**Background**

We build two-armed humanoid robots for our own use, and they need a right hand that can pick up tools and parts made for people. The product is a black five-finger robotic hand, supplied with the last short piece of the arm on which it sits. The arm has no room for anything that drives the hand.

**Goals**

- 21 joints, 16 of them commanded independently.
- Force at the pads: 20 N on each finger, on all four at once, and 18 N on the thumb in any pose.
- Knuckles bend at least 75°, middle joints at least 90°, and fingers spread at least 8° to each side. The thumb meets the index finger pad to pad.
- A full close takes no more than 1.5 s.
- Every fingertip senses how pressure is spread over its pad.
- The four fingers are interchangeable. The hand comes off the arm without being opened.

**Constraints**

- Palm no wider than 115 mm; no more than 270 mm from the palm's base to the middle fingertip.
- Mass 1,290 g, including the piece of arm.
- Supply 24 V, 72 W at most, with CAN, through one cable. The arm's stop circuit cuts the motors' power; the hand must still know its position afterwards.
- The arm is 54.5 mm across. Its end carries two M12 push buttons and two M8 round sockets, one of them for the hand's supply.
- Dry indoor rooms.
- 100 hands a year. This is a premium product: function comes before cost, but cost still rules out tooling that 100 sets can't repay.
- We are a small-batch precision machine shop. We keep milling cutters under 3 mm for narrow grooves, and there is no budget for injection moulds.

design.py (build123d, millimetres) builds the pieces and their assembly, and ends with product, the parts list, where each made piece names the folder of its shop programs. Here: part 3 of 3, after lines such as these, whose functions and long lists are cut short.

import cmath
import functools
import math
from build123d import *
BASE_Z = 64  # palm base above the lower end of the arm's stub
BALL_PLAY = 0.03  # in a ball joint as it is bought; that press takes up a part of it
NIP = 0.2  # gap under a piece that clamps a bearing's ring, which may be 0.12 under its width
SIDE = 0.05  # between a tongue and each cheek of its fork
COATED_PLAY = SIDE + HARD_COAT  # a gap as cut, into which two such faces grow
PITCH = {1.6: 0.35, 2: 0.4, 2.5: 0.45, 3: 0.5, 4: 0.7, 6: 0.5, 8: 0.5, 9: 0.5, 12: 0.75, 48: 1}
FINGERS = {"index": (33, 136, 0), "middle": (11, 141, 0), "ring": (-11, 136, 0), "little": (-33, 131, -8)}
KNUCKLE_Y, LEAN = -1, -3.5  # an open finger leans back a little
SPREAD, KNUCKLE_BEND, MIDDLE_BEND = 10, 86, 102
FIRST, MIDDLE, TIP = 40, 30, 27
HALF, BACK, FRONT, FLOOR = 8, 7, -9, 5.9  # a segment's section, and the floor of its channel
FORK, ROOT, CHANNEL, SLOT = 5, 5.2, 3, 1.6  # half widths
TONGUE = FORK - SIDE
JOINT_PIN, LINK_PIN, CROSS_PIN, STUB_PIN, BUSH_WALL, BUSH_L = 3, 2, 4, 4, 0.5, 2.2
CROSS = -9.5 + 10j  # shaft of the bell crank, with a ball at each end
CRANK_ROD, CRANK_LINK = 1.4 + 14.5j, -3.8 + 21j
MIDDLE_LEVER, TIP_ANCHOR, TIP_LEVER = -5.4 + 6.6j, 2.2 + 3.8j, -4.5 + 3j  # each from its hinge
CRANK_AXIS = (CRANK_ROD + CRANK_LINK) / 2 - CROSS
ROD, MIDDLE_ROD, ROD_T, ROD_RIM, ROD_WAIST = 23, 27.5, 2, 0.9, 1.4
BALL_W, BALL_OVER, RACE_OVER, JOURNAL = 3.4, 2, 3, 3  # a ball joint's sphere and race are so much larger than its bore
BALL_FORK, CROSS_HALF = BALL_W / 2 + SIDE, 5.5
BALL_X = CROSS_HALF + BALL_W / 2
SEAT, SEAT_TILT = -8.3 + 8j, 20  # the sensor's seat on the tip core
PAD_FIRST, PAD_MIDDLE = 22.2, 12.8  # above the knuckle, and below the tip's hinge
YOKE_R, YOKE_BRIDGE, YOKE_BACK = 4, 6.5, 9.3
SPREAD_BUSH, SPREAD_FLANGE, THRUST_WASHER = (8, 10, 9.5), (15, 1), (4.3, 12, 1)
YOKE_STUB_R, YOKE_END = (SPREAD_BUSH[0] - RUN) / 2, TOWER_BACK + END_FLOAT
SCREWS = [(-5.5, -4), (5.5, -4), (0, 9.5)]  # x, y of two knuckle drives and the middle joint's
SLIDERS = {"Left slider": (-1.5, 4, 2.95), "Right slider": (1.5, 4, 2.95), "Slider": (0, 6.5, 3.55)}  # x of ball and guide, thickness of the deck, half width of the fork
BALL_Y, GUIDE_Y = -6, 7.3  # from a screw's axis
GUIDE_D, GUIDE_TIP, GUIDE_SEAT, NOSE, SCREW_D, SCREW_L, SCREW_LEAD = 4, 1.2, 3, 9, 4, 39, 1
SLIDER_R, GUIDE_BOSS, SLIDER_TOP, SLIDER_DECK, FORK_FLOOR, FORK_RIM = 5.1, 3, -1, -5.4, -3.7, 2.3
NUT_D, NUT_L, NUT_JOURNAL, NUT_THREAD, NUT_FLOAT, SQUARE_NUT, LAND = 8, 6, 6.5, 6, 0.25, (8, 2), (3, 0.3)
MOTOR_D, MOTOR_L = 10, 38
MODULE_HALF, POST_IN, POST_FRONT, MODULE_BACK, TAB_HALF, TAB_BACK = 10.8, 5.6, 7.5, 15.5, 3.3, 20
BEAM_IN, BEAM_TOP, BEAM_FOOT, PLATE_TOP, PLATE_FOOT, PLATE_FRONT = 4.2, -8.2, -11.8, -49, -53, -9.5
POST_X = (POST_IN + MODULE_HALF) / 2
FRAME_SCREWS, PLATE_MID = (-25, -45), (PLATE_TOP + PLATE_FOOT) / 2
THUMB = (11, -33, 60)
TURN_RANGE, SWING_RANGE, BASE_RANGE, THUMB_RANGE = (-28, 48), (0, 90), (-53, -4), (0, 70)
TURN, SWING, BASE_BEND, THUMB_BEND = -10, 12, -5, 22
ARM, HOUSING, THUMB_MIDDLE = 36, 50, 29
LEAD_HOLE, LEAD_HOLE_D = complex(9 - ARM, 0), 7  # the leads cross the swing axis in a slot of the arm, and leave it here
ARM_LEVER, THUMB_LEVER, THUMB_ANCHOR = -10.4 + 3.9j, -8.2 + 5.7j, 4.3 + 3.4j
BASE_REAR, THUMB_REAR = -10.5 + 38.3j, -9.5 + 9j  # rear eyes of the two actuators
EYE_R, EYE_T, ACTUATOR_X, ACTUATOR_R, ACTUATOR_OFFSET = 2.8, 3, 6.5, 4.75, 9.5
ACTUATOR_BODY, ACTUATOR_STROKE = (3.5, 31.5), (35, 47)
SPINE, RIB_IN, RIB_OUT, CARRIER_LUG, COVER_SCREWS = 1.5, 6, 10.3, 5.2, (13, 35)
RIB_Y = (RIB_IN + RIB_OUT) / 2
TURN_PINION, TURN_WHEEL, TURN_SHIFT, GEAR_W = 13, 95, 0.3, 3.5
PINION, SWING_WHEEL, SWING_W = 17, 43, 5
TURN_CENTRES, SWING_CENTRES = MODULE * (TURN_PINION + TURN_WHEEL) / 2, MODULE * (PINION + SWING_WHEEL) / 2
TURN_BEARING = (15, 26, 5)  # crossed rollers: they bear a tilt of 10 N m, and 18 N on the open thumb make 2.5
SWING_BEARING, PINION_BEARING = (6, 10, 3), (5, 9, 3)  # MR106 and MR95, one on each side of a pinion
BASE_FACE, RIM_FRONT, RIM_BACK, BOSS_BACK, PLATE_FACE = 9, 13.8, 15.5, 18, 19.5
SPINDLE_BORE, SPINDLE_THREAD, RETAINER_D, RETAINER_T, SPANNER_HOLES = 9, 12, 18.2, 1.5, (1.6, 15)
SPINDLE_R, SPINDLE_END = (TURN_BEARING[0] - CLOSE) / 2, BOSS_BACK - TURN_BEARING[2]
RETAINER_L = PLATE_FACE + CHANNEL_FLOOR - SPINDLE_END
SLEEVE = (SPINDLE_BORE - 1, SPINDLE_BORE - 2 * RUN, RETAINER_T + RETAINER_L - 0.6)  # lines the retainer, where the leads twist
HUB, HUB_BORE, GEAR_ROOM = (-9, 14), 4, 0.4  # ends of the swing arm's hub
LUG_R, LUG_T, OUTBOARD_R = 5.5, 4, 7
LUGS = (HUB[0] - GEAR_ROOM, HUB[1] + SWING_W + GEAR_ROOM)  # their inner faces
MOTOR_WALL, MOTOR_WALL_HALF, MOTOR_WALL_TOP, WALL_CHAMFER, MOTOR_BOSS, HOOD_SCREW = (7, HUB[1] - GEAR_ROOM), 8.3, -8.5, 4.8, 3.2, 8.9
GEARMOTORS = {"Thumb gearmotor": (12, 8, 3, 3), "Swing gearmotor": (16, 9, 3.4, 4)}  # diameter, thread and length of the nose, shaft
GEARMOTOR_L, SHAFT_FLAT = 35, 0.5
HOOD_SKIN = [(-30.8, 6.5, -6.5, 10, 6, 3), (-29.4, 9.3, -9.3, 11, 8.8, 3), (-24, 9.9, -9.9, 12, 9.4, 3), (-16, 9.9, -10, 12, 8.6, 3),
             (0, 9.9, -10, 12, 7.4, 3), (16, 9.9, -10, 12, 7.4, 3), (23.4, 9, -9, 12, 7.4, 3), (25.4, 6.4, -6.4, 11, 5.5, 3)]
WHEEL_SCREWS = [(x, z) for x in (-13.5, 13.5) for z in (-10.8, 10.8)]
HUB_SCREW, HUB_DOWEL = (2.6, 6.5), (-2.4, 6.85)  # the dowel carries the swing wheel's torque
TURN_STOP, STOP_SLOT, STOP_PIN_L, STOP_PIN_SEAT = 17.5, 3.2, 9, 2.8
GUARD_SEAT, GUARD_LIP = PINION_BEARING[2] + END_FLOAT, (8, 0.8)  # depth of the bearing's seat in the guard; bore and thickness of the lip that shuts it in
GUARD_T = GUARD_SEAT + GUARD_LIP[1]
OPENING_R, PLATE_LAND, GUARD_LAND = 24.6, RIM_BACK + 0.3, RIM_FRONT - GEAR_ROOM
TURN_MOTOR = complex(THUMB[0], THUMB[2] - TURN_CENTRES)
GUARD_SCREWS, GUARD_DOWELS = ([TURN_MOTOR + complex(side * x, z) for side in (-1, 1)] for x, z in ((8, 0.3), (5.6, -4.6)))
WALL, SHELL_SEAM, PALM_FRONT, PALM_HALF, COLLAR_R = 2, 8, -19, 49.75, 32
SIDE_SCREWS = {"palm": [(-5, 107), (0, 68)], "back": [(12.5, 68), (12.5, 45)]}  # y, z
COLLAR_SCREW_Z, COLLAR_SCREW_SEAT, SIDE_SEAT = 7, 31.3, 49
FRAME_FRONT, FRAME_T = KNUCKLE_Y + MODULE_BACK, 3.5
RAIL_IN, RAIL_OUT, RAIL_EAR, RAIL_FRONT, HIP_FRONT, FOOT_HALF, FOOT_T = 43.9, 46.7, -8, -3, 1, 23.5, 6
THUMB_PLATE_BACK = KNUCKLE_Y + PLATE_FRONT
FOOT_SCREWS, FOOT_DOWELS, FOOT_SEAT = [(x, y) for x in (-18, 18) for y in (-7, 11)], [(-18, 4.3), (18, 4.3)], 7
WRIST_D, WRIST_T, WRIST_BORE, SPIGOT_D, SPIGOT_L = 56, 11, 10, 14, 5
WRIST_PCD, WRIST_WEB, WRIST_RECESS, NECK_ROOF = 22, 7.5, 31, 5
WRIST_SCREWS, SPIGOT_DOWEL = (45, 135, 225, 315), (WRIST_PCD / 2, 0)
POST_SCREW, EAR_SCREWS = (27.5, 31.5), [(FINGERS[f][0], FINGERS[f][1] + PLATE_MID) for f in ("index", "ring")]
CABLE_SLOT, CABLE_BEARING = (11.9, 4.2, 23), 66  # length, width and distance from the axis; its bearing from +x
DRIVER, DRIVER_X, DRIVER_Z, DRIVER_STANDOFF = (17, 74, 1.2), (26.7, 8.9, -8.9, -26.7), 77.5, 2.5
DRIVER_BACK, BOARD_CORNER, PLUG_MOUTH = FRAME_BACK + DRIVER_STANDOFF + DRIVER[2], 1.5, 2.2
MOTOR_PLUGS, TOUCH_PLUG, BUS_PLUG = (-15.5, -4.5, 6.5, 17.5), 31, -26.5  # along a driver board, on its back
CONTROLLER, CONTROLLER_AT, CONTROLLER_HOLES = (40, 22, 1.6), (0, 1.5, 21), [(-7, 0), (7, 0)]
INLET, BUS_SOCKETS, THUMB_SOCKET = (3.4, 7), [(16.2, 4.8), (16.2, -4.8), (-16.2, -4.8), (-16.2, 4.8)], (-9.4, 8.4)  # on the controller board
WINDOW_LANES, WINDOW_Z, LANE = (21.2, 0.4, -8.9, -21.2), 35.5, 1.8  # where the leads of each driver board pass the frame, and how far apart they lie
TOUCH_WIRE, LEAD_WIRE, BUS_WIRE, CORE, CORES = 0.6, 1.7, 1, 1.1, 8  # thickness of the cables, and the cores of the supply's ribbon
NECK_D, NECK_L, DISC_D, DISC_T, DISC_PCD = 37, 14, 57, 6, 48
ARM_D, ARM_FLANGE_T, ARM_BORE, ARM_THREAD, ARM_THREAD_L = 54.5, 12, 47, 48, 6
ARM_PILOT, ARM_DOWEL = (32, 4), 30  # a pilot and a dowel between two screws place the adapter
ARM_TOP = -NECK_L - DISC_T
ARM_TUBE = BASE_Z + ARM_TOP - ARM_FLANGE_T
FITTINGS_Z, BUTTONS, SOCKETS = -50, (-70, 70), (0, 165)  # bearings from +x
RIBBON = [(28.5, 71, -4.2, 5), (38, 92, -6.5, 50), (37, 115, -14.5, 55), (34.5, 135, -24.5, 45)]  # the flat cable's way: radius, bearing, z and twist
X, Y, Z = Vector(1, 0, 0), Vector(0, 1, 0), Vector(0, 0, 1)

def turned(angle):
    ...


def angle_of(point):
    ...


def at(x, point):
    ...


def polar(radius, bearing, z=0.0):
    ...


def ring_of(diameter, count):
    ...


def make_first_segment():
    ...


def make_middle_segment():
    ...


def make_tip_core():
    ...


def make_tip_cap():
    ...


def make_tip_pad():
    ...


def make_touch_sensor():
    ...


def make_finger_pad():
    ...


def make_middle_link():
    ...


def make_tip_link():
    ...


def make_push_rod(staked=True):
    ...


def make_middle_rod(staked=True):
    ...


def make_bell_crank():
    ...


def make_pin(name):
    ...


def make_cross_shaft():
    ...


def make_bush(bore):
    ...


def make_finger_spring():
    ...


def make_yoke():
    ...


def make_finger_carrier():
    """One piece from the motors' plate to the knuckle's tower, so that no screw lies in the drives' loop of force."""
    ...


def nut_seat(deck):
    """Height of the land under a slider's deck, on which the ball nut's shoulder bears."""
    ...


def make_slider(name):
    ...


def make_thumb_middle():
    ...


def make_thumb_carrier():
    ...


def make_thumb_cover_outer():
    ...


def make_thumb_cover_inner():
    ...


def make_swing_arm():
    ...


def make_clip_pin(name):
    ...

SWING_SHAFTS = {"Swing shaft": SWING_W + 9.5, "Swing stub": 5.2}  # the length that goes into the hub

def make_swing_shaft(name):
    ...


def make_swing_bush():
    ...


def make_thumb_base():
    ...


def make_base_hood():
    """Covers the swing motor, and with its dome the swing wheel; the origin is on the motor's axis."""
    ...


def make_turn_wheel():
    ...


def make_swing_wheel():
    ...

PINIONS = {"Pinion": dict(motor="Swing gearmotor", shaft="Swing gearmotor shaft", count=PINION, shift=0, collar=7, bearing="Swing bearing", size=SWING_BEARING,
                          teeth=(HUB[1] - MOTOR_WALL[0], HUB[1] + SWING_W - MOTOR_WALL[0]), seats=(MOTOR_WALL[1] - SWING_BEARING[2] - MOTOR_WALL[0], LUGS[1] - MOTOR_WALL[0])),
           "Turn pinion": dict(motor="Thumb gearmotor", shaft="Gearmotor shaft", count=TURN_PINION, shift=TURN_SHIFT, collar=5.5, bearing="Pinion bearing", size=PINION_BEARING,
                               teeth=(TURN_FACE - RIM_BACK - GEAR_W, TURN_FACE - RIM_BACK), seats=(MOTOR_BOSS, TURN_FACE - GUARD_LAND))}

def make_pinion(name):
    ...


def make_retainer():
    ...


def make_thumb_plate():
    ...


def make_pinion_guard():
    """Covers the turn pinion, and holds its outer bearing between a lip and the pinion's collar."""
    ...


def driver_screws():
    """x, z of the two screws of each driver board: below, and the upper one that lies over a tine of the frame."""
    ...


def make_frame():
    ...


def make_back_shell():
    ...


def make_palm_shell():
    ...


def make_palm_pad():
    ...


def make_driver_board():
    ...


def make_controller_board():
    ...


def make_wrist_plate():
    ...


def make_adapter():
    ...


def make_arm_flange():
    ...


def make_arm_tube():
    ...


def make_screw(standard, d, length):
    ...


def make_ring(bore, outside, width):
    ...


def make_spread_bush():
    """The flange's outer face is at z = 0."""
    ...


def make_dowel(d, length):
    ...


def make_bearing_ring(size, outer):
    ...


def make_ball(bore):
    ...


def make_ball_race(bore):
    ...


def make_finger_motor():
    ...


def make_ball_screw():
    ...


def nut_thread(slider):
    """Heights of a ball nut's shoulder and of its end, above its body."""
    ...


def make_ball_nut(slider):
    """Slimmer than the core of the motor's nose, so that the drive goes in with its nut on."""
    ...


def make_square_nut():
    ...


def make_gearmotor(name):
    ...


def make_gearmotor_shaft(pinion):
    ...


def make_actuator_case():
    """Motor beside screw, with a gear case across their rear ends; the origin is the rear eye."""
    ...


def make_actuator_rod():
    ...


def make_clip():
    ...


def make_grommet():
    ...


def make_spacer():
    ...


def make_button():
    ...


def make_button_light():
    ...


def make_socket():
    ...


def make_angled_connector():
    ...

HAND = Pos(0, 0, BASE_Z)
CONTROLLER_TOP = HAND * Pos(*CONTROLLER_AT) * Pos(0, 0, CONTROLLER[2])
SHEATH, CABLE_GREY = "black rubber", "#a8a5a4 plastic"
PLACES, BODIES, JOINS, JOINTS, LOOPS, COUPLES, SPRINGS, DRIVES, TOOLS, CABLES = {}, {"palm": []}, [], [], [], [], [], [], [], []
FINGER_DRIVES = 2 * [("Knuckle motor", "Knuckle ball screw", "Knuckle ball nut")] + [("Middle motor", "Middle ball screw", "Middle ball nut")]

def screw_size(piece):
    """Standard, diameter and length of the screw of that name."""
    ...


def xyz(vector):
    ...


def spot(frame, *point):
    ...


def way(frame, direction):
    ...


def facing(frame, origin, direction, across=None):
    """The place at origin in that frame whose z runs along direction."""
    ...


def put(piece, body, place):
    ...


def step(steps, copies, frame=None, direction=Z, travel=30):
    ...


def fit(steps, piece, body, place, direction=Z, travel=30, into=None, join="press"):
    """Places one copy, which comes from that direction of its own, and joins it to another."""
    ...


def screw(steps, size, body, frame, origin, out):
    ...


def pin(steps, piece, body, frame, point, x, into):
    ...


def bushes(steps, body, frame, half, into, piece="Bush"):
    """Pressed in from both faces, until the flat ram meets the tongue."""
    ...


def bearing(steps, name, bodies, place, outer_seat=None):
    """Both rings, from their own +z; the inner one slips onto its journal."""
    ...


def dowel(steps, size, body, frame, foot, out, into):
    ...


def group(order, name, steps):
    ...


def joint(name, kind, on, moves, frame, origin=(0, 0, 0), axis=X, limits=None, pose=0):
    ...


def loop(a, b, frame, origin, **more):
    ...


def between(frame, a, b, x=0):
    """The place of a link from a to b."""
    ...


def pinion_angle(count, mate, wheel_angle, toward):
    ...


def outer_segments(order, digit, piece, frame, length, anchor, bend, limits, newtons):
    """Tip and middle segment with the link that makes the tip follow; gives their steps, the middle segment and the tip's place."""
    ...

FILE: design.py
def finger(order, name, x, z, spread):
    yoke, first, middle, crank = (f"{name} {part}" for part in ("yoke", "first", "middle", "crank"))
    knuckle = HAND * Pos(x, KNUCKLE_Y, z)
    turning = knuckle * Rot(0, spread, 0)
    root = turning * Rot(LEAN, 0, 0)
    second = root * Pos(0, 0, FIRST)
    joint(f"{name} spread", "hinge", "palm", yoke, knuckle, axis=Y, limits=(-SPREAD, SPREAD), pose=spread)
    joint(f"{name} knuckle", "hinge", yoke, first, root, limits=(LEAN, KNUCKLE_BEND), pose=LEAN)
    joint(f"{name} middle bend", "hinge", first, middle, second, limits=(0, MIDDLE_BEND))
    joint(f"{name} tip link pivot", "hinge", first, f"{name} tip link", second, at(0, TIP_ANCHOR))
    joint(f"{name} crank pivot", "hinge", first, crank, root, at(0, CROSS))
    joint(f"{name} link pivot", "hinge", crank, f"{name} middle link", root, at(0, CRANK_LINK))
    loop(f"{name} middle link", middle, second, at(0, MIDDLE_LEVER))
    steps, segment, tip = outer_segments(order, name, "Middle segment", second, MIDDLE, TIP_ANCHOR, 0, (0, MIDDLE_BEND), 20)

    # Each drive: a rod with two ball joints on a slider, which holds a square nut for the ball nut
    rods, nuts, motors = [], [], {}
    uppers = [(at(side * BALL_X, CROSS), first, "Push rod", ROD, "Knuckle joint", "Eye pin") for side in (-1, 1)] + [(at(0, CRANK_ROD), crank, "Middle rod", MIDDLE_ROD, "Ball joint", "Slider pin")]
    for k, ((u, v), piece, (upper, owner, strut, length, top_joint, axle)) in enumerate(zip(SCREWS, SLIDERS, uppers), 1):
        slider, rod, rotor, top = f"{name} slider {k}", f"{name} rod {k}", f"{name} screw {k}", spot(Rot(0, spread, 0) * Rot(LEAN, 0, 0), upper)
        aside, deck, half = SLIDERS[piece]
        height = top.Z - math.sqrt(length ** 2 - (top.X - u - aside) ** 2 - (top.Y - v - BALL_Y) ** 2)
        carriage, lower = knuckle * Pos(u, v, height), Vector(u + aside, v + BALL_Y, height)
        along, across = (top - lower).normalized(), way(Rot(0, spread, 0), X)
        lying, parts = facing(knuckle, lower, along, across - along * across.dot(along)), []
        step(parts, bar := put(strut, rod, lying))
        for rise, kind, body, place in ((0, "Ball joint", slider, carriage * Pos(aside, BALL_Y, 0)), (length, top_joint, owner, root * Pos(upper))):
            step(parts, [race := put(f"{kind} race", rod, lying * Pos(0, 0, rise)), put(f"{kind} ball", body, place)], lying, X, 8)
            JOINS.extend([[race, bar, "press"], [bar, race, "stake"]])
        block = fit(parts, piece, slider, carriage, -Z, 25)
        pin(parts, axle, slider, carriage, BALL_Y, aside + half - SIDE, block)
        fit(parts, "Square nut", slider, carriage * Pos(0, 0, SLIDER_DECK + LAND[1]), X, 12)
        rods.append(group(order, rod, parts))
        nuts.append((slider, rotor, carriage * Pos(0, 0, nut_seat(deck) - COATED_PLAY)))
        joint(f"{name} slide {k}", "slide", "palm", slider, carriage, axis=Z, limits=(PLATE_TOP + NUT_L + COATED_PLAY - nut_seat(deck), BEAM_FOOT - SLIDER_TOP), pose=height)
        joint(f"{name} ball {k}", "ball", slider, rod, lying, axis=Z)
        joint(f"{name} motor {k}", "hinge", "palm", rotor, carriage, axis=Z)
        loop(rod, owner, root, upper, type="ball")

    fit(steps, "Middle link", f"{name} middle link", between(root, CRANK_LINK, FIRST * 1j + MIDDLE_LEVER), -Y, 20)
    pin(steps, "Middle pin", middle, second, MIDDLE_LEVER, TONGUE - 0.1, segment)
    lever = fit(steps, "Bell crank", crank, root * Pos(at(0, CROSS)) * Rot(angle_of(CRANK_AXIS), 0, 0), -Y, 20)
    pin(steps, "Crank pin", crank, root, CRANK_LINK, CHANNEL - 0.1, lever)
    step(steps, rods[2], root, Y, 30)
    pin(steps, "Eye pin", crank, root, CRANK_ROD, CHANNEL - 0.1, lever)
    parts = []
    step(parts, proximal := put("First segment", first, root))
    bushes(parts, first, root, ROOT, proximal, "Knuckle bush")
    steps.append({"put": [group(order, first, parts)], "path": [xyz(way(root, -5.5 * Z)), xyz(way(root, 30 * Y))]})
    pin(steps, "Joint pin", first, second, 0, HALF, proximal)
    pin(steps, "Anchor pin", first, second, TIP_ANCHOR, HALF - 0.5, proximal)
    pin(steps, "Cross shaft", first, root, CROSS, CROSS_HALF, proximal)
    fit(steps, "Finger pad", first, facing(root, (0, FRONT, PAD_FIRST), -Y, X), Z, 10, proximal, "glue")
    fork = fit(steps, "Yoke", yoke, turning, Y, 20)
    for side, rod in zip((-1, 1), rods):
        pin(steps, "Stub pin", yoke, turning, 0, side * HALF, fork)
        step(steps, rod, root, side * X, 20)
        screw(steps, "M2x4 button", first, root, at(side * (CROSS_HALF + BALL_W), CROSS), side * X)
    parts = []
    step(parts, carrier := put("Finger carrier", "palm", knuckle))
    fit(parts, "Spread bush", "palm", facing(knuckle, (0, YOKE_BACK, 0), Y), -Z, 22, carrier)
    step(steps, group(order, f"{name} carrier", parts), knuckle, Y, 35)
    fit(steps, "Thrust washer", yoke, facing(knuckle, (0, YOKE_END, 0), Y), Z, 5)
    screw(steps, "M4x6 button", yoke, knuckle, (0, YOKE_END + THRUST_WASHER[2], 0), Y)
    for k, ((u, v), (aside, *_), (slider, rotor, seat), pieces) in reversed([*enumerate(zip(SCREWS, SLIDERS.values(), nuts, FINGER_DRIVES), 1)]):  # the rear drive first, while a spanner reaches its nut
        fit(steps, "Guide rod", "palm", knuckle * Pos(u + aside, v + GUIDE_Y, PLATE_FOOT), -Z, 45, carrier)
        place = knuckle * Pos(u, v, PLATE_FOOT)
        motors[k] = [put(pieces[0], "palm", place), put(pieces[1], rotor, place)]
        step(steps, [*motors[k], nut := put(pieces[2], slider, seat)], place, -Z, 42)
        COUPLES.append({"follows": f"{name} motor {k}", "drive": f"{name} slide {k}", "ratio": -360 / SCREW_LEAD, "between": [motors[k][1], nut], "unit": True})
    # On the least lever of each range, less friction: 2 x 200 N on 8.9 and on 6.9 mm less 15 %, and 450 N on 4 mm less 25 %; 20 N at the tip ask 280 N of it before friction.
    DRIVES.extend([{"joint": f"{name} knuckle", "by": motors[1], "with": f"{name} spread", "rated": 3, "peak": 4.5, "speed": 70},
                   {"joint": f"{name} spread", "by": motors[2], "with": f"{name} knuckle", "rated": 2.3, "peak": 3.5, "speed": 113},
                   {"joint": f"{name} middle bend", "by": motors[3], "with": f"{name} knuckle", "rated": 1.35, "peak": 2, "speed": 80}])
    return group(order, f"{name} finger", steps), knuckle, root, tip


def gear_drive(steps, name, piece, body, seat, place, angle, wheel, count):
    """A gearmotor, and in its first bearing the pinion that turns that wheel; gives the motor's two parts."""
    pinion, rotor, spinning = PINIONS[piece], f"{name} pinion", place * Rot(0, 0, angle)
    bearing(steps, pinion["bearing"], (rotor, body), place * Pos(0, 0, pinion["seats"][0]), seat)
    motor = [put(pinion["motor"], body, place), put(pinion["shaft"], rotor, spinning)]
    step(steps, motor, place, -Z, 14)
    gear = fit(steps, piece, rotor, spinning, Z, 16, motor[1], "glue")
    joint(f"{name} motor", "hinge", body, rotor, place, axis=Z)
    COUPLES.append({"follows": f"{name} motor", "drive": name, "ratio": -count / pinion["count"], "between": [gear, wheel]})
    return motor


def actuator(steps, name, frame, rear, lever, side, driven, pins):
    """A screw actuator from its rear eye on the carrier to the lever's pin."""
    place = between(frame, rear, lever, side * ACTUATOR_X) * Rot(0, 0, 90 + 90 * side)
    parts = [put("Thumb actuator case", f"{name} case", place), put("Thumb actuator rod", f"{name} rod", place * Pos(0, 0, abs(lever - rear)))]
    step(steps, parts, frame, side * X, 15)
    joint(f"{name} case pivot", "hinge", "thumb housing", f"{name} case", frame, at(side * ACTUATOR_X, rear))
    joint(f"{name} stroke", "slide", f"{name} case", f"{name} rod", place, axis=Z, limits=ACTUATOR_STROKE, pose=abs(lever - rear))
    loop(f"{name} rod", driven, frame, at(side * ACTUATOR_X, lever))
    for body, point, onward, axle in zip(("thumb housing", driven), (rear, lever), (Y, -Y), pins):
        fit(steps, "Clip", body, facing(frame, at(side * (TONGUE + EYE_T + 2 * SIDE), point), side * X, onward), -X, 4, axle, "snap")
    return parts

def thumb(order):
    """Gives the thumb as one group on its plate, and the places of its links."""
    centre = HAND * Pos(*THUMB)
    base = centre * Rot(0, -TURN, 0)
    arm = base * Rot(0, 0, -90 - SWING) * Pos(0, ARM, 0)
    housing = arm * Rot(BASE_BEND, 0, 0)
    second = housing * Pos(0, 0, HOUSING) * Rot(THUMB_BEND, 0, 0)
    joint("thumb rotation", "hinge", "palm", "thumb base", centre, axis=-Y, limits=TURN_RANGE, pose=TURN)
    joint("thumb swing", "hinge", "thumb base", "thumb arm", base, axis=-Z, limits=SWING_RANGE, pose=SWING)
    joint("thumb base bend", "hinge", "thumb arm", "thumb housing", housing, limits=BASE_RANGE, pose=BASE_BEND)
    joint("thumb middle bend", "hinge", "thumb housing", "thumb middle", second, limits=THUMB_RANGE, pose=THUMB_BEND)
    joint("thumb tip link pivot", "hinge", "thumb housing", "thumb tip link", housing, at(0, HOUSING * 1j + THUMB_ANCHOR))
    steps, segment, tip = outer_segments(order, "thumb", "Thumb middle segment", second, THUMB_MIDDLE, THUMB_ANCHOR, THUMB_BEND, THUMB_RANGE, 18)
    upper = pin(steps, "Rod eye pin", "thumb middle", second, THUMB_LEVER, TONGUE, segment)
    outer, steps = group(order, "thumb end", steps), []
    step(steps, lever := put("Swing arm", "thumb arm", arm))
    bushes(steps, "thumb arm", arm, TONGUE, lever)
    lower = pin(steps, "Rod eye pin", "thumb arm", arm, ARM_LEVER, -TONGUE, lever)
    hub = arm * Pos(0, -ARM, HUB[1])
    swing_wheel = fit(steps, "Swing wheel", "thumb arm", hub, Z, 8)
    dowel(steps, "2.5x8", "thumb arm", hub, (*HUB_DOWEL, -4), Z, lever)
    screw(steps, "M2x10 countersunk", "thumb arm", hub, (*HUB_SCREW, SWING_W), Z)
    inner, steps = group(order, "swing arm", steps), []
    step(steps, carrier := put("Thumb carrier", "thumb housing", housing))
    rears = [pin(steps, "Rear eye pin", "thumb housing", housing, point, x, carrier) for point, x in ((BASE_REAR, -SPINE), (THUMB_REAR, SPINE))]
    step(steps, inner, housing, -Y - Z, 40)
    step(steps, outer, housing, Z - Y, 40)
    for point, piece, x in ((0, "Joint pin", HALF), (HOUSING * 1j, "Joint pin", HALF), (HOUSING * 1j + THUMB_ANCHOR, "Anchor pin", HALF - 0.5)):
        pin(steps, piece, "thumb housing", housing, point, x, carrier)
    first = actuator(steps, "thumb base actuator", housing, BASE_REAR, ARM_LEVER / turned(BASE_BEND), 1, "thumb arm", (rears[0], lower))
    last = actuator(steps, "thumb middle actuator", housing, THUMB_REAR, HOUSING * 1j + THUMB_LEVER * turned(THUMB_BEND), -1, "thumb middle", (rears[1], upper))
    for side, piece in ((1, "Thumb cover outer"), (-1, "Thumb cover inner")):
        fit(steps, piece, "thumb housing", housing, side * X, 20)
        for z in COVER_SCREWS:
            screw(steps, "M2x6 pan", "thumb housing", housing, (side * 10.5, RIB_Y, z), side * X)
    digit, steps = group(order, "thumb", steps), []

    step(steps, body := put("Thumb base", "thumb base", base))
    bearing(steps, "Turn bearing", ("palm", "thumb base"), facing(base, (0, SPINDLE_END, 0), Y))
    behind = facing(base, (0, RIM_BACK + GEAR_W, 0), -Y, X)
    fit(steps, "Stop pin", "thumb base", facing(base, (-TURN_STOP, RIM_BACK - NIP - STOP_PIN_SEAT, 0), Y), Z, 8, body)
    turn_wheel = fit(steps, "Turn wheel", "thumb base", behind, -Z, 10)
    for x, y in WHEEL_SCREWS:
        screw(steps, "M2x8 countersunk", "thumb base", behind, (x, y, 0), -Z)
    turntable, steps = group(order, "thumb base", steps), []
    step(steps, plate := put("Thumb plate", "palm", HAND))
    guard = facing(HAND, (0, THUMB[1] + GUARD_LAND, 0), -Y, X)
    for point in GUARD_DOWELS:
        dowel(steps, "2x6", "palm", guard, (point.real, point.imag, -3.5), Z, plate)
    place = facing(HAND, (TURN_MOTOR.real, THUMB_PLATE_BACK + MOTOR_BOSS, TURN_MOTOR.imag), -Y, X)
    turn = gear_drive(steps, "thumb rotation", "Turn pinion", "palm", plate, place, pinion_angle(TURN_PINION, TURN_WHEEL, TURN, -90), turn_wheel, TURN_WHEEL)
    step(steps, turntable, HAND, -Y, 30)
    retainer = fit(steps, "Retainer", "palm", facing(centre, (0, SPINDLE_END, 0), Y, X), -Z, 35)
    fit(steps, "Cable sleeve", "palm", facing(centre, (0, SPINDLE_END - RETAINER_T, 0), Y), -Z, 35, retainer, "glue")
    parts = []
    step(parts, bracket := put("Pinion guard", "palm", guard))
    bearing(parts, "Pinion bearing", ("thumb rotation pinion", "palm"), facing(guard, (TURN_MOTOR.real, TURN_MOTOR.imag, GUARD_SEAT), -Z), bracket)
    step(steps, group(order, "pinion guard", parts), guard, Z, 25)
    for point in GUARD_SCREWS:
        screw(steps, "M2x8 countersunk", "palm", guard, (point.real, point.imag, GUARD_T), Z)
    place = base * Pos(-SWING_CENTRES, 0, MOTOR_WALL[0])
    swing = gear_drive(steps, "thumb swing", "Pinion", "thumb base", body, place, pinion_angle(PINION, SWING_WHEEL, -90 - SWING, 180), swing_wheel, -SWING_WHEEL)
    bearing(steps, "Swing bearing", ("thumb swing pinion", "thumb base"), base * Pos(-SWING_CENTRES, 0, LUGS[1]), body)
    steps.append({"put": [digit], "path": [xyz(way(base, 1.4 * X)), xyz(way(base, 40 * (X - Y)))]})
    for piece, outward, lug, shoulder in (("Swing stub", -Z, LUGS[0] - LUG_T, HUB[0]), ("Swing shaft", Z, LUGS[1] + LUG_T, HUB[1] + SWING_W)):
        fit(steps, "Swing bush", "thumb base", facing(base, (0, 0, lug), -outward), -Z, 6, body)
        fit(steps, piece, "thumb arm", facing(base, (0, 0, shoulder), outward), Z, SWING_SHAFTS[piece] + 6, lever)
    # 0.35 N m through 95:13 and 0.9 N m through 43:17, and 200 N on levers of at least 9.5 and 7.9 mm, less friction
    DRIVES.extend([{"joint": "thumb rotation", "by": turn, "rated": 2.4, "peak": 3.6, "speed": 82},
                   {"joint": "thumb swing", "by": swing, "rated": 2.1, "peak": 3.1, "speed": 150},
                   {"joint": "thumb base bend", "by": first, "rated": 1.8, "peak": 2.7, "speed": 41},
                   {"joint": "thumb middle bend", "by": last, "rated": 1.5, "peak": 2.2, "speed": 62}])
    return group(order, "thumb unit", steps), (base, arm, housing, second, tip)


def shell(steps, which, direction):
    cover = fit(steps, f"{which.title()} shell", "palm", HAND, direction, 60)
    for side in (-1, 1):
        for y, z in SIDE_SCREWS[which]:
            screw(steps, "M2x5 pan", "palm", HAND, (side * SIDE_SEAT, y, z), side * X)
    return cover


def bench(order, fingers, thumb_unit, thumb_base):
    """The whole hand, built and tried apart from the arm."""
    steps = []
    step(steps, wrist := put("Wrist plate", "palm", HAND))
    fit(steps, "Grommet", "palm", HAND, -Z, 14, wrist)
    for x, y in FOOT_DOWELS:
        dowel(steps, "3x8", "palm", HAND, (x, y, WRIST_T - 4.5), Z, wrist)
    dowel(steps, "3x8", "palm", HAND, (*SPIGOT_DOWEL, 4.5), -Z, wrist)
    fit(steps, "Frame", "palm", HAND)
    for x, y in FOOT_SCREWS:
        screw(steps, "M3x10 cap", "palm", HAND, (x, y, FOOT_SEAT), -Z)
    board = HAND * Pos(*CONTROLLER_AT)
    for u, v in CONTROLLER_HOLES:
        fit(steps, "Spacer", "palm", HAND * Pos(CONTROLLER_AT[0] + u, CONTROLLER_AT[1] + v, WRIST_T + FOOT_T))
    fit(steps, "Controller board", "palm", board)
    for u, v in CONTROLLER_HOLES:
        screw(steps, "M2x10 cap", "palm", board, (u, v, CONTROLLER[2]), Z)
    for module, knuckle, *_ in fingers:
        step(steps, module, HAND, -Y, 45)
        for side in (-1, 1):
            for z in FRAME_SCREWS:
                screw(steps, "M2.5x8 countersunk", "palm", knuckle, (side * POST_X, MODULE_BACK + FRAME_T, z), Y)
    for x in DRIVER_X:
        fit(steps, "Driver board", "palm", facing(HAND, (x, DRIVER_BACK, DRIVER_Z), -Y, X), -Z, 15)
    for x, z in driver_screws():
        screw(steps, "M2x5 pan", "palm", HAND, (x, DRIVER_BACK, z), Y)
    palm = shell(steps, "palm", -Y)
    fit(steps, "Palm pad", "palm", facing(HAND, (0, PALM_FRONT + 0.3, 0), -Y, X), Z, 10, palm, "glue")
    step(steps, thumb_unit, HAND, -Y, 65)
    for (x, z), size in zip((*EAR_SCREWS, POST_SCREW), ("M2x8 countersunk", "M2x8 countersunk", "M3x12 button")):
        screw(steps, size, "palm", HAND, (x, THUMB[1] + PLATE_LAND, z), -Y)
    hood = thumb_base * Pos(-SWING_CENTRES, 0, 0)
    fit(steps, "Base hood", "thumb base", hood, -Y, 25)
    screw(steps, "M2x5 pan", "thumb base", hood, (0, HOOD_SKIN[4][2], HOOD_SCREW), -Y)
    shell(steps, "back", Y)
    for x, y in ring_of(2 * COLLAR_SCREW_SEAT, 4):
        screw(steps, "M3x8 button", "palm", HAND, (x, y, COLLAR_SCREW_Z), Vector(x, y))
    return group(order, "hand", steps)


def flanged(order, finished):
    """The hand on its adapter, screwed through the bore of the arm's flange. In service the adapter stays on the hand, and a stubby key undoes its six screws."""
    steps = []
    step(steps, flange := put("Arm flange", "palm", HAND * Pos(0, 0, ARM_TOP)))
    dowel(steps, "4x10", "palm", HAND, polar(DISC_PCD / 2, ARM_DOWEL, ARM_TOP - 7), Z, flange)
    fit(steps, "Adapter", "palm", HAND)
    for x, y in ring_of(DISC_PCD, 6):
        screw(steps, "M4x12 button", "palm", HAND, (x, y, -NECK_L), Z)
    step(steps, finished, HAND)
    for angle in WRIST_SCREWS:
        fit(steps, "Screw M4x12 cap", "palm", facing(HAND, polar(WRIST_PCD / 2, angle, -NECK_ROOF), -Z), Z, 48)
    return group(order, "hand and flange", steps)


def hand():
    """Places every copy, and gives the order of assembly."""
    order = []
    fingers = [finger(order, name, *FINGERS[name]) for name in FINGERS]
    thumb_unit, thumb_places = thumb(order)
    finished = flanged(order, bench(order, fingers, thumb_unit, thumb_places[0]))
    step(order, put("Arm tube", "palm", Location()))
    fitting = lambda angle: facing(HAND, polar(ARM_D / 2, angle, FITTINGS_Z), polar(1, angle), Z)
    for place in map(fitting, BUTTONS):
        step(order, [put("Button", "palm", place), put("Button light", "palm", place * Pos(0, 0, -0.5))], place, Z, 12)
    for piece, angle in zip(("Socket", "Angled connector"), SOCKETS):
        fit(order, piece, "palm", fitting(angle), Z, 12)
    step(order, finished, HAND)
    for k, (name, (_, *places)) in enumerate(zip(FINGERS, fingers)):
        wire_finger(k, name, *places)
    wire_thumb(*thumb_places)
    wire_supply()
    return order



def cable(d, finish, start, *points, end):
    """A cable through (body, place, x, y, z) points; start and end are its directions there, in those places."""
    spots = [spot(place, *point) for _, place, *point in points]
    ways = [way(points[0][1], start), *((b - a).normalized() + (c - b).normalized() for a, b, c in zip(spots, spots[1:], spots[2:])), way(points[-1][1], end)]
    CABLES.append({"d": d, "finish": finish, "through": [[point[0], xyz(p), xyz(w.normalized())] for point, p, w in zip(points, spots, ways)]})


def on(body, place, *points):
    return [(body, place, *point) for point in points]


def to_driver(board, plug, lane, front=True):
    """Through the frame's lower window and up the back of a driver board, over its lower sockets; lanes count from the hand's middle outward."""
    aside = math.copysign(LANE, DRIVER_X[board]) * (lane - 1.5)
    x, through, over, mouth = DRIVER_X[board] + aside, WINDOW_LANES[board] + aside, DRIVER_BACK + 2.7, DRIVER_Z + plug - PLUG_MOUTH
    return on("palm", HAND, *[(through, 10, WINDOW_Z + 0.5)] * front, (through, 17, WINDOW_Z), ((2 * through + x) / 3, over - 0.3, 41.5), (x, over, 49), (x, over, mouth - 6.6), (x, DRIVER_BACK + 0.9, mouth))


def down_the_digit(digit, tip, second, length):
    """The touch lead runs inside, over the tip link's eye and close in front of each pin, where bending hardly changes its length."""
    return (on(f"{digit} tip", tip, (0, SEAT.real - 0.2, SEAT.imag + 0.4), (0, -8.2, 6.3), (0, -4.5, 5.8), (0, -1.9, 3.8)) + on(f"{digit} middle", second, (0, -2, length), (0, -0.5, length - 3)))


def wire_finger(k, name, knuckle, root, tip):
    out, second, rear = math.copysign(1, FINGERS[name][0]), root * Pos(0, 0, FIRST), PLATE_FOOT - MOTOR_L
    for (u, v), plug in zip(SCREWS, MOTOR_PLUGS):
        lane = 2 + (u * out > 0) - (u * out < 0)
        cable(LEAD_WIRE, SHEATH, -Z, *on("palm", knuckle, (u, v, rear), (u - 3.5 * out, v + 3 * (v < 0), rear - 4.8)), *to_driver(k, plug, lane, v < 0), end=Z)
    cable(TOUCH_WIRE, SHEATH, -Z, *down_the_digit(name, tip, second, MIDDLE),
          *on(f"{name} middle", second, (-1.2 * out, 0.7, 22), (-2.3 * out, 0, 18.5), (-2.2 * out, -1.8, 15), (-0.8 * out, -2, 11.5), (0, -0.5, 7), (0, -0.9, 3.2)),
          *on(f"{name} first", root, (0, -2, FIRST), (0, -0.5, FIRST - 4), (-1.5 * out, 4.4, FIRST - 12), (-2.2 * out, 5.4, 20), (-2.2 * out, 5.5, 14.5), (-2.2 * out, 6.1, 11.5), (-2.2 * out, 6.1, 8)),
          *on(f"{name} yoke", root, (-3.4 * out, 5.2, 0.5), (-4.2 * out, 5.8, -3.4)),
          *on("palm", knuckle, (-5.6 * out, 7.4, -6.2), (-8.8 * out, 8.6, -6.6), (-9.8 * out, 11, -3), (-9.8 * out, 13.5, 1.5), (-9.8 * out, 16, -3),  # the loop that the knuckle draws on
              (-9.6 * out, 18.6, -6.6), (-8 * out, 20.8, -10)),
          *on("palm", HAND, (DRIVER_X[k], DRIVER_BACK + 0.9, DRIVER_Z + TOUCH_PLUG + 7), (DRIVER_X[k], DRIVER_BACK + 0.9, DRIVER_Z + TOUCH_PLUG + PLUG_MOUTH)), end=-Z)
    (u, v), lane, x = BUS_SOCKETS[k], WINDOW_LANES[k], DRIVER_X[k]
    over = [(0.7 * u, v, 3.2), (lane, 2, 5.5)] if abs(lane) < abs(u) else [((u + lane) / 2, v + 3, 7)]
    cable(BUS_WIRE, SHEATH, Z, *on("palm", CONTROLLER_TOP, (u, v, 1.6), *over),
          *on("palm", HAND, (lane, 16, WINDOW_Z + 1.6), (x - 4 * out, DRIVER_BACK + 0.8, 41), (x - 3.4 * out, DRIVER_BACK + 0.9, DRIVER_Z + BUS_PLUG - 2.8)), end=Z)


def wire_thumb(base, arm, housing, second, tip):
    x, _, z = THUMB

    def through_spindle(lane):
        """Across the swing axis, along the turn axis, down the plate's channel, and back between the motors."""
        return on("thumb base", base, (0.6 * lane, 9, -0.8 * lane)) + on("palm", HAND, (x + lane, -16.6, z + 0.8), (x + lane, -11.4, z - 4.6), (x + lane, -11.4, z - 11.5), (x + lane - 1, -6, z - 17.5))

    def along_arm(side, rise):
        return on("thumb arm", arm, (9 * side, -7, rise - 2), (8.2 * side, -18, rise), (6 * side, LEAD_HOLE.real + 2.5, rise), (1.8 * side, LEAD_HOLE.real - 2.5, rise)) + on("thumb base", base, (0, 0.5, rise))

    plug, rear = MOTOR_PLUGS[3], MOTOR_WALL[0] - GEARMOTOR_L
    cable(LEAD_WIRE, SHEATH, X + Z, *on("palm", HAND, (x + 4.3, 25, z - TURN_CENTRES + 4.3)), *to_driver(0, plug, 0)[3:], end=Z)
    cable(LEAD_WIRE, SHEATH, X + Y + 3 * Z, *on("thumb base", base, (6.1 - SWING_CENTRES, 6.1, rear + 2), (-7.8, 7.4, rear + 9), (-7.6, 6.6, -11), (-6.4, 4.6, -3.5), (-3.6, 5, 0.6)),
          *through_spindle(-2.7), *on("palm", HAND, (1, 2, 39)), *to_driver(1, plug, 0), end=Z)
    for board, side, start, lane in ((2, 1, 8.6, -0.9), (3, -1, 12.5, 0.9)):
        cable(LEAD_WIRE, SHEATH, -Z, *on("thumb housing", housing, (9 * side, -1, start), (9 * side, -2.5, 3.5)), *along_arm(side, -lane),
              *through_spindle(lane), *on("palm", HAND, (0, 1 - board, 41)), *to_driver(board, plug, 0), end=Z)
    cable(TOUCH_WIRE, SHEATH, -Z, *down_the_digit("thumb", tip, second, THUMB_MIDDLE),
          *on("thumb middle", second, (-1.2, 0.9, 22.5), (-2.2, 0.5, 19.5), (-2.2, -1.2, 15.5), (-1.2, -2.2, 11.5), (0, -2, 8), (0, -2.2, 1)),
          *on("thumb housing", housing, (-0.6, -1, HOUSING - 3.6), (-2.3, 4.4, HOUSING - 7), (-2.4, 5.2, 39), (-2.4, 5.2, 16), (-2.8, 5.2, 12), (-6, 4.4, 7), (-8.6, 2.5, 4.6), (-8.8, 0, 0)),
          *along_arm(-1, 0.8), *through_spindle(2.4), *on("palm", HAND, (0, -4, 41), (-12, 10, 33)),
          *on("palm", CONTROLLER_TOP, (THUMB_SOCKET[0], THUMB_SOCKET[1] + 7, 4), (THUMB_SOCKET[0], THUMB_SOCKET[1] + PLUG_MOUTH, 0.9)), end=-Y)


def wire_supply():
    """The flat cable winds a quarter turn round the wrist; the arm's own leads run down its tube."""
    for core in ((k - (CORES - 1) / 2) * CORE for k in range(CORES)):
        slot = polar(CABLE_SLOT[2], CABLE_BEARING) + polar(core, CABLE_BEARING + 90)
        outside = [polar(r, angle + math.degrees(core * turned(twist).real / r), z + core * turned(twist).imag) for r, angle, z, twist in RIBBON]
        plug = polar(32.5, SOCKETS[1] + 1.3 * core, FITTINGS_Z + 10)
        cable(CORE, CABLE_GREY, Y, *on("palm", CONTROLLER_TOP, (INLET[0] - core * 1.5 / CORE, INLET[1] + 3.3, 1.2)),
              *on("palm", HAND, (6 - core, 18.5, 23.6), *(slot + Z * z for z in (14, WRIST_T, 1, -1.5)), *outside, plug), end=-Z)
    for angle, depth in zip(BUTTONS + SOCKETS, (9, 9, 8, 8)):
        cable(3, SHEATH, -polar(1, angle), *on("palm", HAND, polar(ARM_D / 2 - depth, angle, FITTINGS_Z), polar(4, angle, 1.5 - BASE_Z)), end=-Z)


# ---------------------------------------------------------------- the product

def copies(piece, shape):
    return [place * shape for place in PLACES[piece]]


def screws(piece):
    return copies(piece, make_screw(*screw_size(piece)))


def made(piece, material, finish=None, **more):
    return {piece: {"folder": piece.lower().replace(" ", "_"), "material": material, "finish": finish or material, **more}}


def unit(name, finish, **parts):
    """The parts of one bought unit, each with its grams or with more words."""
    return {piece.replace("_", " "): {"bought": name, "finish": finish, **(more if isinstance(more, dict) else {"grams": more})} for piece, more in parts.items()}


def thread(d, start, end, male=True):
    return {"male": male, "d": d, "pitch": PITCH[d], "from": [0, 0, start], "to": [0, 0, end]}


def nose(d, length, grams):
    return {"grams": grams, "threads": [thread(d, 0, length)]}


def ball_nut(slider, grams):
    return {"grams": grams, "threads": [thread(NUT_THREAD, *nut_thread(slider))]}


def pose(fingers=(0, 0, 0), thumb=(TURN, SWING, BASE_BEND, THUMB_BEND), **others):
    move = {}
    for name, (x, _, spread) in FINGERS.items():
        fan, knuckle, middle = others.get(name, fingers)
        move |= {f"{name} spread": round(fan * x / 33 - spread, 1), f"{name} knuckle": knuckle - LEAN, f"{name} middle bend": middle}
    names = ("thumb rotation", "thumb swing", "thumb base bend", "thumb middle bend")
    return move | {name: angle - drawn for name, angle, drawn in zip(names, thumb, (TURN, SWING, BASE_BEND, THUMB_BEND))}


ALU, SOFT_ALU, BRONZE, NYLON, RUBBER = "aluminium 7075-T6", "aluminium 6061-T6", "phosphor bronze", "PA12", "rubber NBR"
STAINLESS, STEEL, PIN_STEEL, GEAR_STEEL = "stainless steel 304", "alloy steel 42CrMo4", "stainless steel 420", "case-hardening steel 16MnCr5"
BLACK, DARK, CLEAR_ALU, SATIN, ARM_GREY = "#1c1c1e anodised", "#211d1a blackened bronze", "anodised aluminium", "#1b1b1e paint", "#33333a anodised"

if __name__ == "__main__":
    order = hand()
    assembly = Compound(children=[
        *copies("First segment", make_first_segment()),  # First segment
        *copies("Middle segment", make_middle_segment()),  # Middle segment
        *copies("Tip core", make_tip_core()),  # Tip core
        *copies("Tip cap", make_tip_cap()),  # Tip cap
        *copies("Tip pad", make_tip_pad()),  # Tip pad
        *copies("Finger pad", make_finger_pad()),  # Finger pad
        *copies("Middle link", make_middle_link()),  # Middle link
        *copies("Tip link", make_tip_link()),  # Tip link
        *copies("Push rod", make_push_rod()),  # Push rod
        *copies("Middle rod", make_middle_rod()),  # Middle rod
        *copies("Bell crank", make_bell_crank()),  # Bell crank
        *copies("Yoke", make_yoke()),  # Yoke
        *copies("Bush", make_bush(JOINT_PIN)),  # Bush
        *copies("Knuckle bush", make_bush(STUB_PIN)),  # Knuckle bush
        *copies("Finger spring", make_finger_spring()),  # Finger spring
        *copies("Cross shaft", make_cross_shaft()),  # Cross shaft
        *copies("Joint pin", make_pin("Joint pin")),  # Joint pin
        *copies("Anchor pin", make_pin("Anchor pin")),  # Anchor pin
        *copies("Lever pin", make_pin("Lever pin")),  # Lever pin
        *copies("Eye pin", make_pin("Eye pin")),  # Eye pin
        *copies("Crank pin", make_pin("Crank pin")),  # Crank pin
        *copies("Middle pin", make_pin("Middle pin")),  # Middle pin
        *copies("Slider pin", make_pin("Slider pin")),  # Slider pin
        *copies("Stub pin", make_pin("Stub pin")),  # Stub pin
        *copies("Stop pin", make_pin("Stop pin")),  # Stop pin
        *copies("Guide rod", make_pin("Guide rod")),  # Guide rod
        *copies("Finger carrier", make_finger_carrier()),  # Finger carrier
        *copies("Slider", make_slider("Slider")),  # Slider
        *copies("Left slider", make_slider("Left slider")),  # Left slider
        *copies("Right slider", make_slider("Right slider")),  # Right slider
        *copies("Thumb middle segment", make_thumb_middle()),  # Thumb middle segment
        *copies("Thumb carrier", make_thumb_carrier()),  # Thumb carrier
        *copies("Thumb cover outer", make_thumb_cover_outer()),  # Thumb cover outer
        *copies("Thumb cover inner", make_thumb_cover_inner()),  # Thumb cover inner
        *copies("Swing arm", make_swing_arm()),  # Swing arm
        *copies("Rod eye pin", make_clip_pin("Rod eye pin")),  # Rod eye pin
        *copies("Rear eye pin", make_clip_pin("Rear eye pin")),  # Rear eye pin
        *copies("Swing shaft", make_swing_shaft("Swing shaft")),  # Swing shaft
        *copies("Swing stub", make_swing_shaft("Swing stub")),  # Swing stub
        *copies("Swing bush", make_swing_bush()),  # Swing bush
        *copies("Thumb base", make_thumb_base()),  # Thumb base
        *copies("Base hood", make_base_hood()),  # Base hood
        *copies("Turn wheel", make_turn_wheel()),  # Turn wheel
        *copies("Swing wheel", make_swing_wheel()),  # Swing wheel
        *copies("Pinion", make_pinion("Pinion")),  # Pinion
        *copies("Turn pinion", make_pinion("Turn pinion")),  # Turn pinion
        *copies("Retainer", make_retainer()),  # Retainer
        *copies("Thumb plate", make_thumb_plate()),  # Thumb plate
        *copies("Pinion guard", make_pinion_guard()),  # Pinion guard
        *copies("Frame", make_frame()),  # Frame
        *copies("Back shell", make_back_shell()),  # Back shell
        *copies("Palm shell", make_palm_shell()),  # Palm shell
        *copies("Palm pad", make_palm_pad()),  # Palm pad
        *copies("Driver board", make_driver_board()),  # Driver board
        *copies("Controller board", make_controller_board()),  # Controller board
        *copies("Wrist plate", make_wrist_plate()),  # Wrist plate
        *copies("Adapter", make_adapter()),  # Adapter
        *copies("Arm flange", make_arm_flange()),  # Arm flange
        *copies("Arm tube", make_arm_tube()),  # Arm tube
        *copies("Touch sensor", make_touch_sensor()),  # Touch sensor
        *copies("Ball joint ball", make_ball(LINK_PIN)),  # Ball joint ball
        *copies("Ball joint race", make_ball_race(LINK_PIN)),  # Ball joint race
        *copies("Knuckle joint ball", make_ball(JOURNAL)),  # Knuckle joint ball
        *copies("Knuckle joint race", make_ball_race(JOURNAL)),  # Knuckle joint race
        *copies("Knuckle motor", make_finger_motor()),  # Knuckle motor
        *copies("Knuckle ball screw", make_ball_screw()),  # Knuckle ball screw
        *copies("Knuckle ball nut", make_ball_nut("Left slider")),  # Knuckle ball nut
        *copies("Middle motor", make_finger_motor()),  # Middle motor
        *copies("Middle ball screw", make_ball_screw()),  # Middle ball screw
        *copies("Middle ball nut", make_ball_nut("Slider")),  # Middle ball nut
        *copies("Square nut", make_square_nut()),  # Square nut
        *copies("Thumb gearmotor", make_gearmotor("Thumb gearmotor")),  # Thumb gearmotor
        *copies("Gearmotor shaft", make_gearmotor_shaft("Turn pinion")),  # Gearmotor shaft
        *copies("Swing gearmotor", make_gearmotor("Swing gearmotor")),  # Swing gearmotor
        *copies("Swing gearmotor shaft", make_gearmotor_shaft("Pinion")),  # Swing gearmotor shaft
        *copies("Thumb actuator case", make_actuator_case()),  # Thumb actuator case
        *copies("Thumb actuator rod", make_actuator_rod()),  # Thumb actuator rod
        *copies("Spread bush", make_spread_bush()),  # Spread bush
        *copies("Turn bearing inner ring", make_bearing_ring(TURN_BEARING, False)),  # Turn bearing inner ring
        *copies("Turn bearing outer ring", make_bearing_ring(TURN_BEARING, True)),  # Turn bearing outer ring
        *copies("Swing bearing inner ring", make_bearing_ring(SWING_BEARING, False)),  # Swing bearing inner ring
        *copies("Swing bearing outer ring", make_bearing_ring(SWING_BEARING, True)),  # Swing bearing outer ring
        *copies("Pinion bearing inner ring", make_bearing_ring(PINION_BEARING, False)),  # Pinion bearing inner ring
        *copies("Pinion bearing outer ring", make_bearing_ring(PINION_BEARING, True)),  # Pinion bearing outer ring
        *copies("Clip", make_clip()),  # Clip
        *copies("Thrust washer", make_ring(*THRUST_WASHER)),  # Thrust washer
        *copies("Spacer", make_spacer()),  # Spacer
        *copies("Grommet", make_grommet()),  # Grommet
        *copies("Cable sleeve", make_ring(*SLEEVE)),  # Cable sleeve
        *copies("Dowel 2x6", make_dowel(2, 6)),  # Dowel 2x6
        *copies("Dowel 2.5x8", make_dowel(2.5, 8)),  # Dowel 2.5x8
        *copies("Dowel 3x8", make_dowel(3, 8)),  # Dowel 3x8
        *copies("Dowel 4x10", make_dowel(4, 10)),  # Dowel 4x10
        *copies("Button", make_button()),  # Button
        *copies("Button light", make_button_light()),  # Button light
        *copies("Socket", make_socket()),  # Socket
        *copies("Angled connector", make_angled_connector()),  # Angled connector
        *screws("Screw M1.6x5 cap"),  # Screw M1.6x5 cap
        *screws("Screw M2.5x8 countersunk"),  # Screw M2.5x8 countersunk
        *screws("Screw M2x10 cap"),  # Screw M2x10 cap
        *screws("Screw M2x10 countersunk"),  # Screw M2x10 countersunk
        *screws("Screw M2x4 button"),  # Screw M2x4 button
        *screws("Screw M2x5 pan"),  # Screw M2x5 pan
        *screws("Screw M2x6 pan"),  # Screw M2x6 pan
        *screws("Screw M2x8 countersunk"),  # Screw M2x8 countersunk
        *screws("Screw M3x10 cap"),  # Screw M3x10 cap
        *screws("Screw M3x12 button"),  # Screw M3x12 button
        *screws("Screw M3x8 button"),  # Screw M3x8 button
        *screws("Screw M4x12 button"),  # Screw M4x12 button
        *screws("Screw M4x12 cap"),  # Screw M4x12 cap
        *screws("Screw M4x6 button"),  # Screw M4x6 button
    ])
    product = {
        "name": "Five-finger robot hand, 21 joints",
        "yearly": 100,
        # 42CrMo4 is bought tempered to 32 HRC; the gears are case-hardened.
        "pieces": {
            **made("First segment", ALU, BLACK),
            **made("Middle segment", ALU, BLACK),
            **made("Tip core", ALU, BLACK),
            **made("Tip cap", NYLON, "#161618 paint"),
            **made("Tip pad", RUBBER, "black rubber"),
            **made("Finger pad", RUBBER, "black rubber"),
            **made("Middle link", BRONZE, DARK),
            **made("Tip link", BRONZE, DARK),
            **made("Push rod", STEEL, "blackened steel", set=True),
            **made("Middle rod", STEEL, "blackened steel", set=True),
            **made("Bell crank", BRONZE, DARK),
            **made("Yoke", STEEL, "blackened steel"),
            **made("Bush", BRONZE),
            **made("Knuckle bush", BRONZE),
            **made("Finger spring", "spring steel", "blackened steel"),
            **made("Cross shaft", STEEL, "blackened steel"),
            **made("Joint pin", PIN_STEEL),
            **made("Anchor pin", PIN_STEEL),
            **made("Lever pin", PIN_STEEL),
            **made("Eye pin", PIN_STEEL),
            **made("Crank pin", PIN_STEEL),
            **made("Middle pin", PIN_STEEL),
            **made("Slider pin", PIN_STEEL),
            **made("Stub pin", PIN_STEEL),
            **made("Stop pin", PIN_STEEL),
            **made("Guide rod", PIN_STEEL),
            **made("Finger carrier", ALU, BLACK),
            **made("Slider", ALU, BLACK),
            **made("Left slider", ALU, BLACK),
            **made("Right slider", ALU, BLACK),
            **made("Thumb middle segment", ALU, BLACK),
            **made("Thumb carrier", ALU, BLACK),
            **made("Thumb cover outer", NYLON, SATIN),
            **made("Thumb cover inner", NYLON, SATIN),
            **made("Swing arm", ALU, BLACK),
            **made("Rod eye pin", STEEL, "blackened steel"),
            **made("Rear eye pin", STEEL, "blackened steel"),
            **made("Swing shaft", PIN_STEEL),
            **made("Swing stub", PIN_STEEL),
            **made("Swing bush", BRONZE),
            **made("Thumb base", ALU, BLACK),
            **made("Base hood", NYLON, SATIN),
            **made("Turn wheel", GEAR_STEEL, "blackened steel"),
            **made("Swing wheel", GEAR_STEEL, "blackened steel"),
            **made("Pinion", GEAR_STEEL, "blackened steel"),
            **made("Turn pinion", GEAR_STEEL, "blackened steel"),
            **made("Retainer", STAINLESS, threads=[thread(SPINDLE_THREAD, 1, RETAINER_L)]),
            **made("Thumb plate", ALU, BLACK),
            **made("Pinion guard", ALU, BLACK),
            **made("Frame", ALU, CLEAR_ALU),
            **made("Back shell", NYLON, SATIN),
            **made("Palm shell", NYLON, SATIN),
            **made("Palm pad", RUBBER, "black rubber"),
            **made("Driver board", "FR4", "green plastic"),
            **made("Controller board", "FR4", "green plastic"),
            **made("Wrist plate", ALU, BLACK),
            **made("Adapter", SOFT_ALU, "#77777c anodised"),
            **made("Arm flange", SOFT_ALU, ARM_GREY, threads=[thread(ARM_THREAD, -ARM_FLANGE_T - 2, -ARM_FLANGE_T - ARM_THREAD_L)]),
            **made("Arm tube", SOFT_ALU, ARM_GREY, threads=[thread(ARM_THREAD, ARM_TUBE, ARM_TUBE - 7, male=False)]),
            **unit("piezoresistive touch sensor film, 6 x 12 cells, with I2C read-out, 3.3 V", "#b5762a plastic", Touch_sensor=0.1),
            **unit(f"spherical plain bearing 2 x 5 x 3.4, radial play {BALL_PLAY}", "stainless steel", Ball_joint_ball=0.17, Ball_joint_race=0.13),
            **unit(f"spherical plain bearing 3 x 6 x 3.4, radial play {BALL_PLAY}", "stainless steel", Knuckle_joint_ball=0.26, Knuckle_joint_race=0.15),
            **unit("ball screw drive 4 x 1, 200 N, with 16:1 planetary head and 10 mm brushless motor 24 V 6 W, Hall sensors, thermistor", "stainless steel",
                   Knuckle_motor=nose(NOSE, 3.8, 16), Knuckle_ball_screw=4, Knuckle_ball_nut=ball_nut("Left slider", 2.6)),
            **unit("ball screw drive 4 x 1, 450 N, with 36:1 planetary head and 10 mm brushless motor 24 V 10 W, Hall sensors, thermistor", "stainless steel",
                   Middle_motor=nose(NOSE, 3.8, 17), Middle_ball_screw=4, Middle_ball_nut=ball_nut("Slider", 3)),
            **unit("brushless motor 12 mm, 24 V 8 W, Hall sensors, thermistor, with planetary gearbox 231:1, 0.35 N m", "stainless steel",
                   Thumb_gearmotor=nose(*GEARMOTORS["Thumb gearmotor"][1:3], 23), Gearmotor_shaft=1),

            **unit("brushless motor 16 mm, 24 V 11 W, Hall sensors, thermistor, with planetary gearbox 190:1, 0.9 N m", "blackened steel",
                   Swing_gearmotor=nose(*GEARMOTORS["Swing gearmotor"][1:3], 40), Swing_gearmotor_shaft=2),
            **unit("linear actuator 200 N, 12 mm stroke, brushless 24 V 4 W, Hall sensors, thermistor", "stainless steel", Thumb_actuator_case=17, Thumb_actuator_rod=3),
            **unit("flanged plain bearing bush, steel with a PTFE lining, 8 x 10 x 9.5", "steel", Spread_bush=2.8),
            **unit("crossed roller bearing 15 x 26 x 5", "steel", Turn_bearing_inner_ring=4, Turn_bearing_outer_ring=8),
            **unit("ball bearing MR106, 6 x 10 x 3", "steel", Swing_bearing_inner_ring=0.3, Swing_bearing_outer_ring=0.45),
            **unit("ball bearing MR95, 5 x 9 x 3", "steel", Pinion_bearing_inner_ring=0.25, Pinion_bearing_outer_ring=0.4),
            **unit("spacer 2.2 x 4 x 4", "brass", Spacer=0.3),
            **unit("thin square nut M6 x 0.5, 8 x 2", "stainless steel", Square_nut={"grams": 0.6, "threads": [thread(NUT_THREAD, 0, SQUARE_NUT[1], male=False)]}),
            **unit("push button M12 with ring light, 24 V", "#33333a plastic", Button=nose(12, -9, 5), Button_light={"grams": 0.1, "finish": "#c8f0ff plastic"}),
            **unit("round socket M8, 4 poles, 4 A", "blackened steel", Socket=nose(8, -8, 4)),
            **unit("angled power connector M8, 24 V supply inlet and CAN, 8 poles, 1.5 A each", "black plastic", Angled_connector=nose(8, -8, 6)),
            "Grommet": {"bought": "split strain relief grommet for flat cable 8.8 x 1.1", "material": RUBBER, "finish": "black rubber", "grams": 0.5},
            "Cable sleeve": {"bought": "nylon tube 8 x 9", "material": "PA6", "finish": "black plastic", "grams": 0.3},
            "Clip": {"bought": "DIN6799 2.3", "flexible": True},
            "Thrust washer": {"bought": "thrust washer 4.3 x 12 x 1", "material": BRONZE, "finish": "bronze", "grams": 0.9},
            **{piece: {"bought": piece.replace("Dowel", "ISO2338")} for piece in PLACES if piece.startswith("Dowel")},
            **{piece: {"bought": "{} M{:g}x{:g}".format(*screw_size(piece)), "finish": "blackened steel"} for piece in PLACES if piece.startswith("Screw")},
            **unit("button head socket screw M2 x 4", "blackened steel", Screw_M2x4_button=nose(2, -4, 0.15)),
        },
        # Every screw, motor nose, ball nut, the retainer and the arm's flange go in with medium thread locker, which joins doesn't list
        # Pins, guides and gears are greased. A range is that joint's own: the controller keeps the digits off each other and off the palm.
        "bodies": BODIES, "joins": JOINS, "joints": JOINTS, "loops": LOOPS, "couples": COUPLES, "springs": SPRINGS, "drives": DRIVES, "tools": TOOLS, "order": order,
        # Motors' 24 V, 3 A at most: from the arm's connector, by two cores of the grey ribbon, to the controller board's 4 A fuse. The arm's stop circuit cuts it.
        # Logic 24 V, 0.1 A: by a third core and a 0.5 A fuse. The stop leaves it on, so every joint's count is kept. Three cores are ground, and two are CAN.
        # Both rails, 2 A at most, go with a serial bus by four ribbons to the driver boards. Suppressors hold them under 42 V; bridges and converters bear 60 V.
        # 3.3 V, 0.15 A: a converter on each of the five boards, from the logic rail, feeds its processor, the Hall sensors, thermistors and touch sensors.
        # Finger motors, 0.25, 0.25 and 0.42 A rated and half as much again at peak: channels 1 to 3 of that finger's driver board, whose bridges bear 2.5 A.
        # Thumb rotation, swing, base and middle actuators, 0.46 A at most: channel 4 of the index, middle, ring and little finger's board; the last three pass through the thumb's spindle.
        # Touch sensors: each finger's to its driver board, the thumb's to the controller board.
        # There are no brakes and no fan: without the motors' rail the grip relaxes. Each drive finds its zero at a stop when the logic rail comes on.
        # The hand sheds 0.65 W/K. Firmware allows 72 W for 10 s and 20 W in the mean, and lowers a motor's current when its thermistor passes 85 C.
        # The two buttons and the free socket belong to the arm: their leads join the supply's in the arm's own harness, which ends at the stub.
        "cables": CABLES,
        "show": [
            {"move": pose((9, 0, 0), (5, 4, -52, 0)), "seconds": 1.2},
            {"move": pose((0, 15, 20), (-7, 80, -14, 0), index=(0, 57.5, 19)), "seconds": 1.4},
            {"move": pose((0, 10, 10), (-10, 25, -45, 5)), "seconds": 0.8},
            {"move": pose((0, 70, 85), (-20, 20, -30, 60)), "seconds": 1.4},
            {"move": pose(little=(8, LEAN, 0), fingers=(0, LEAN, 0)), "seconds": 1.2},
        ],
        "stands": False, "mounted": ["Arm tube-1"],
        "spec": {"grams": 1290, "volts": 24, "watts": 72},
    }
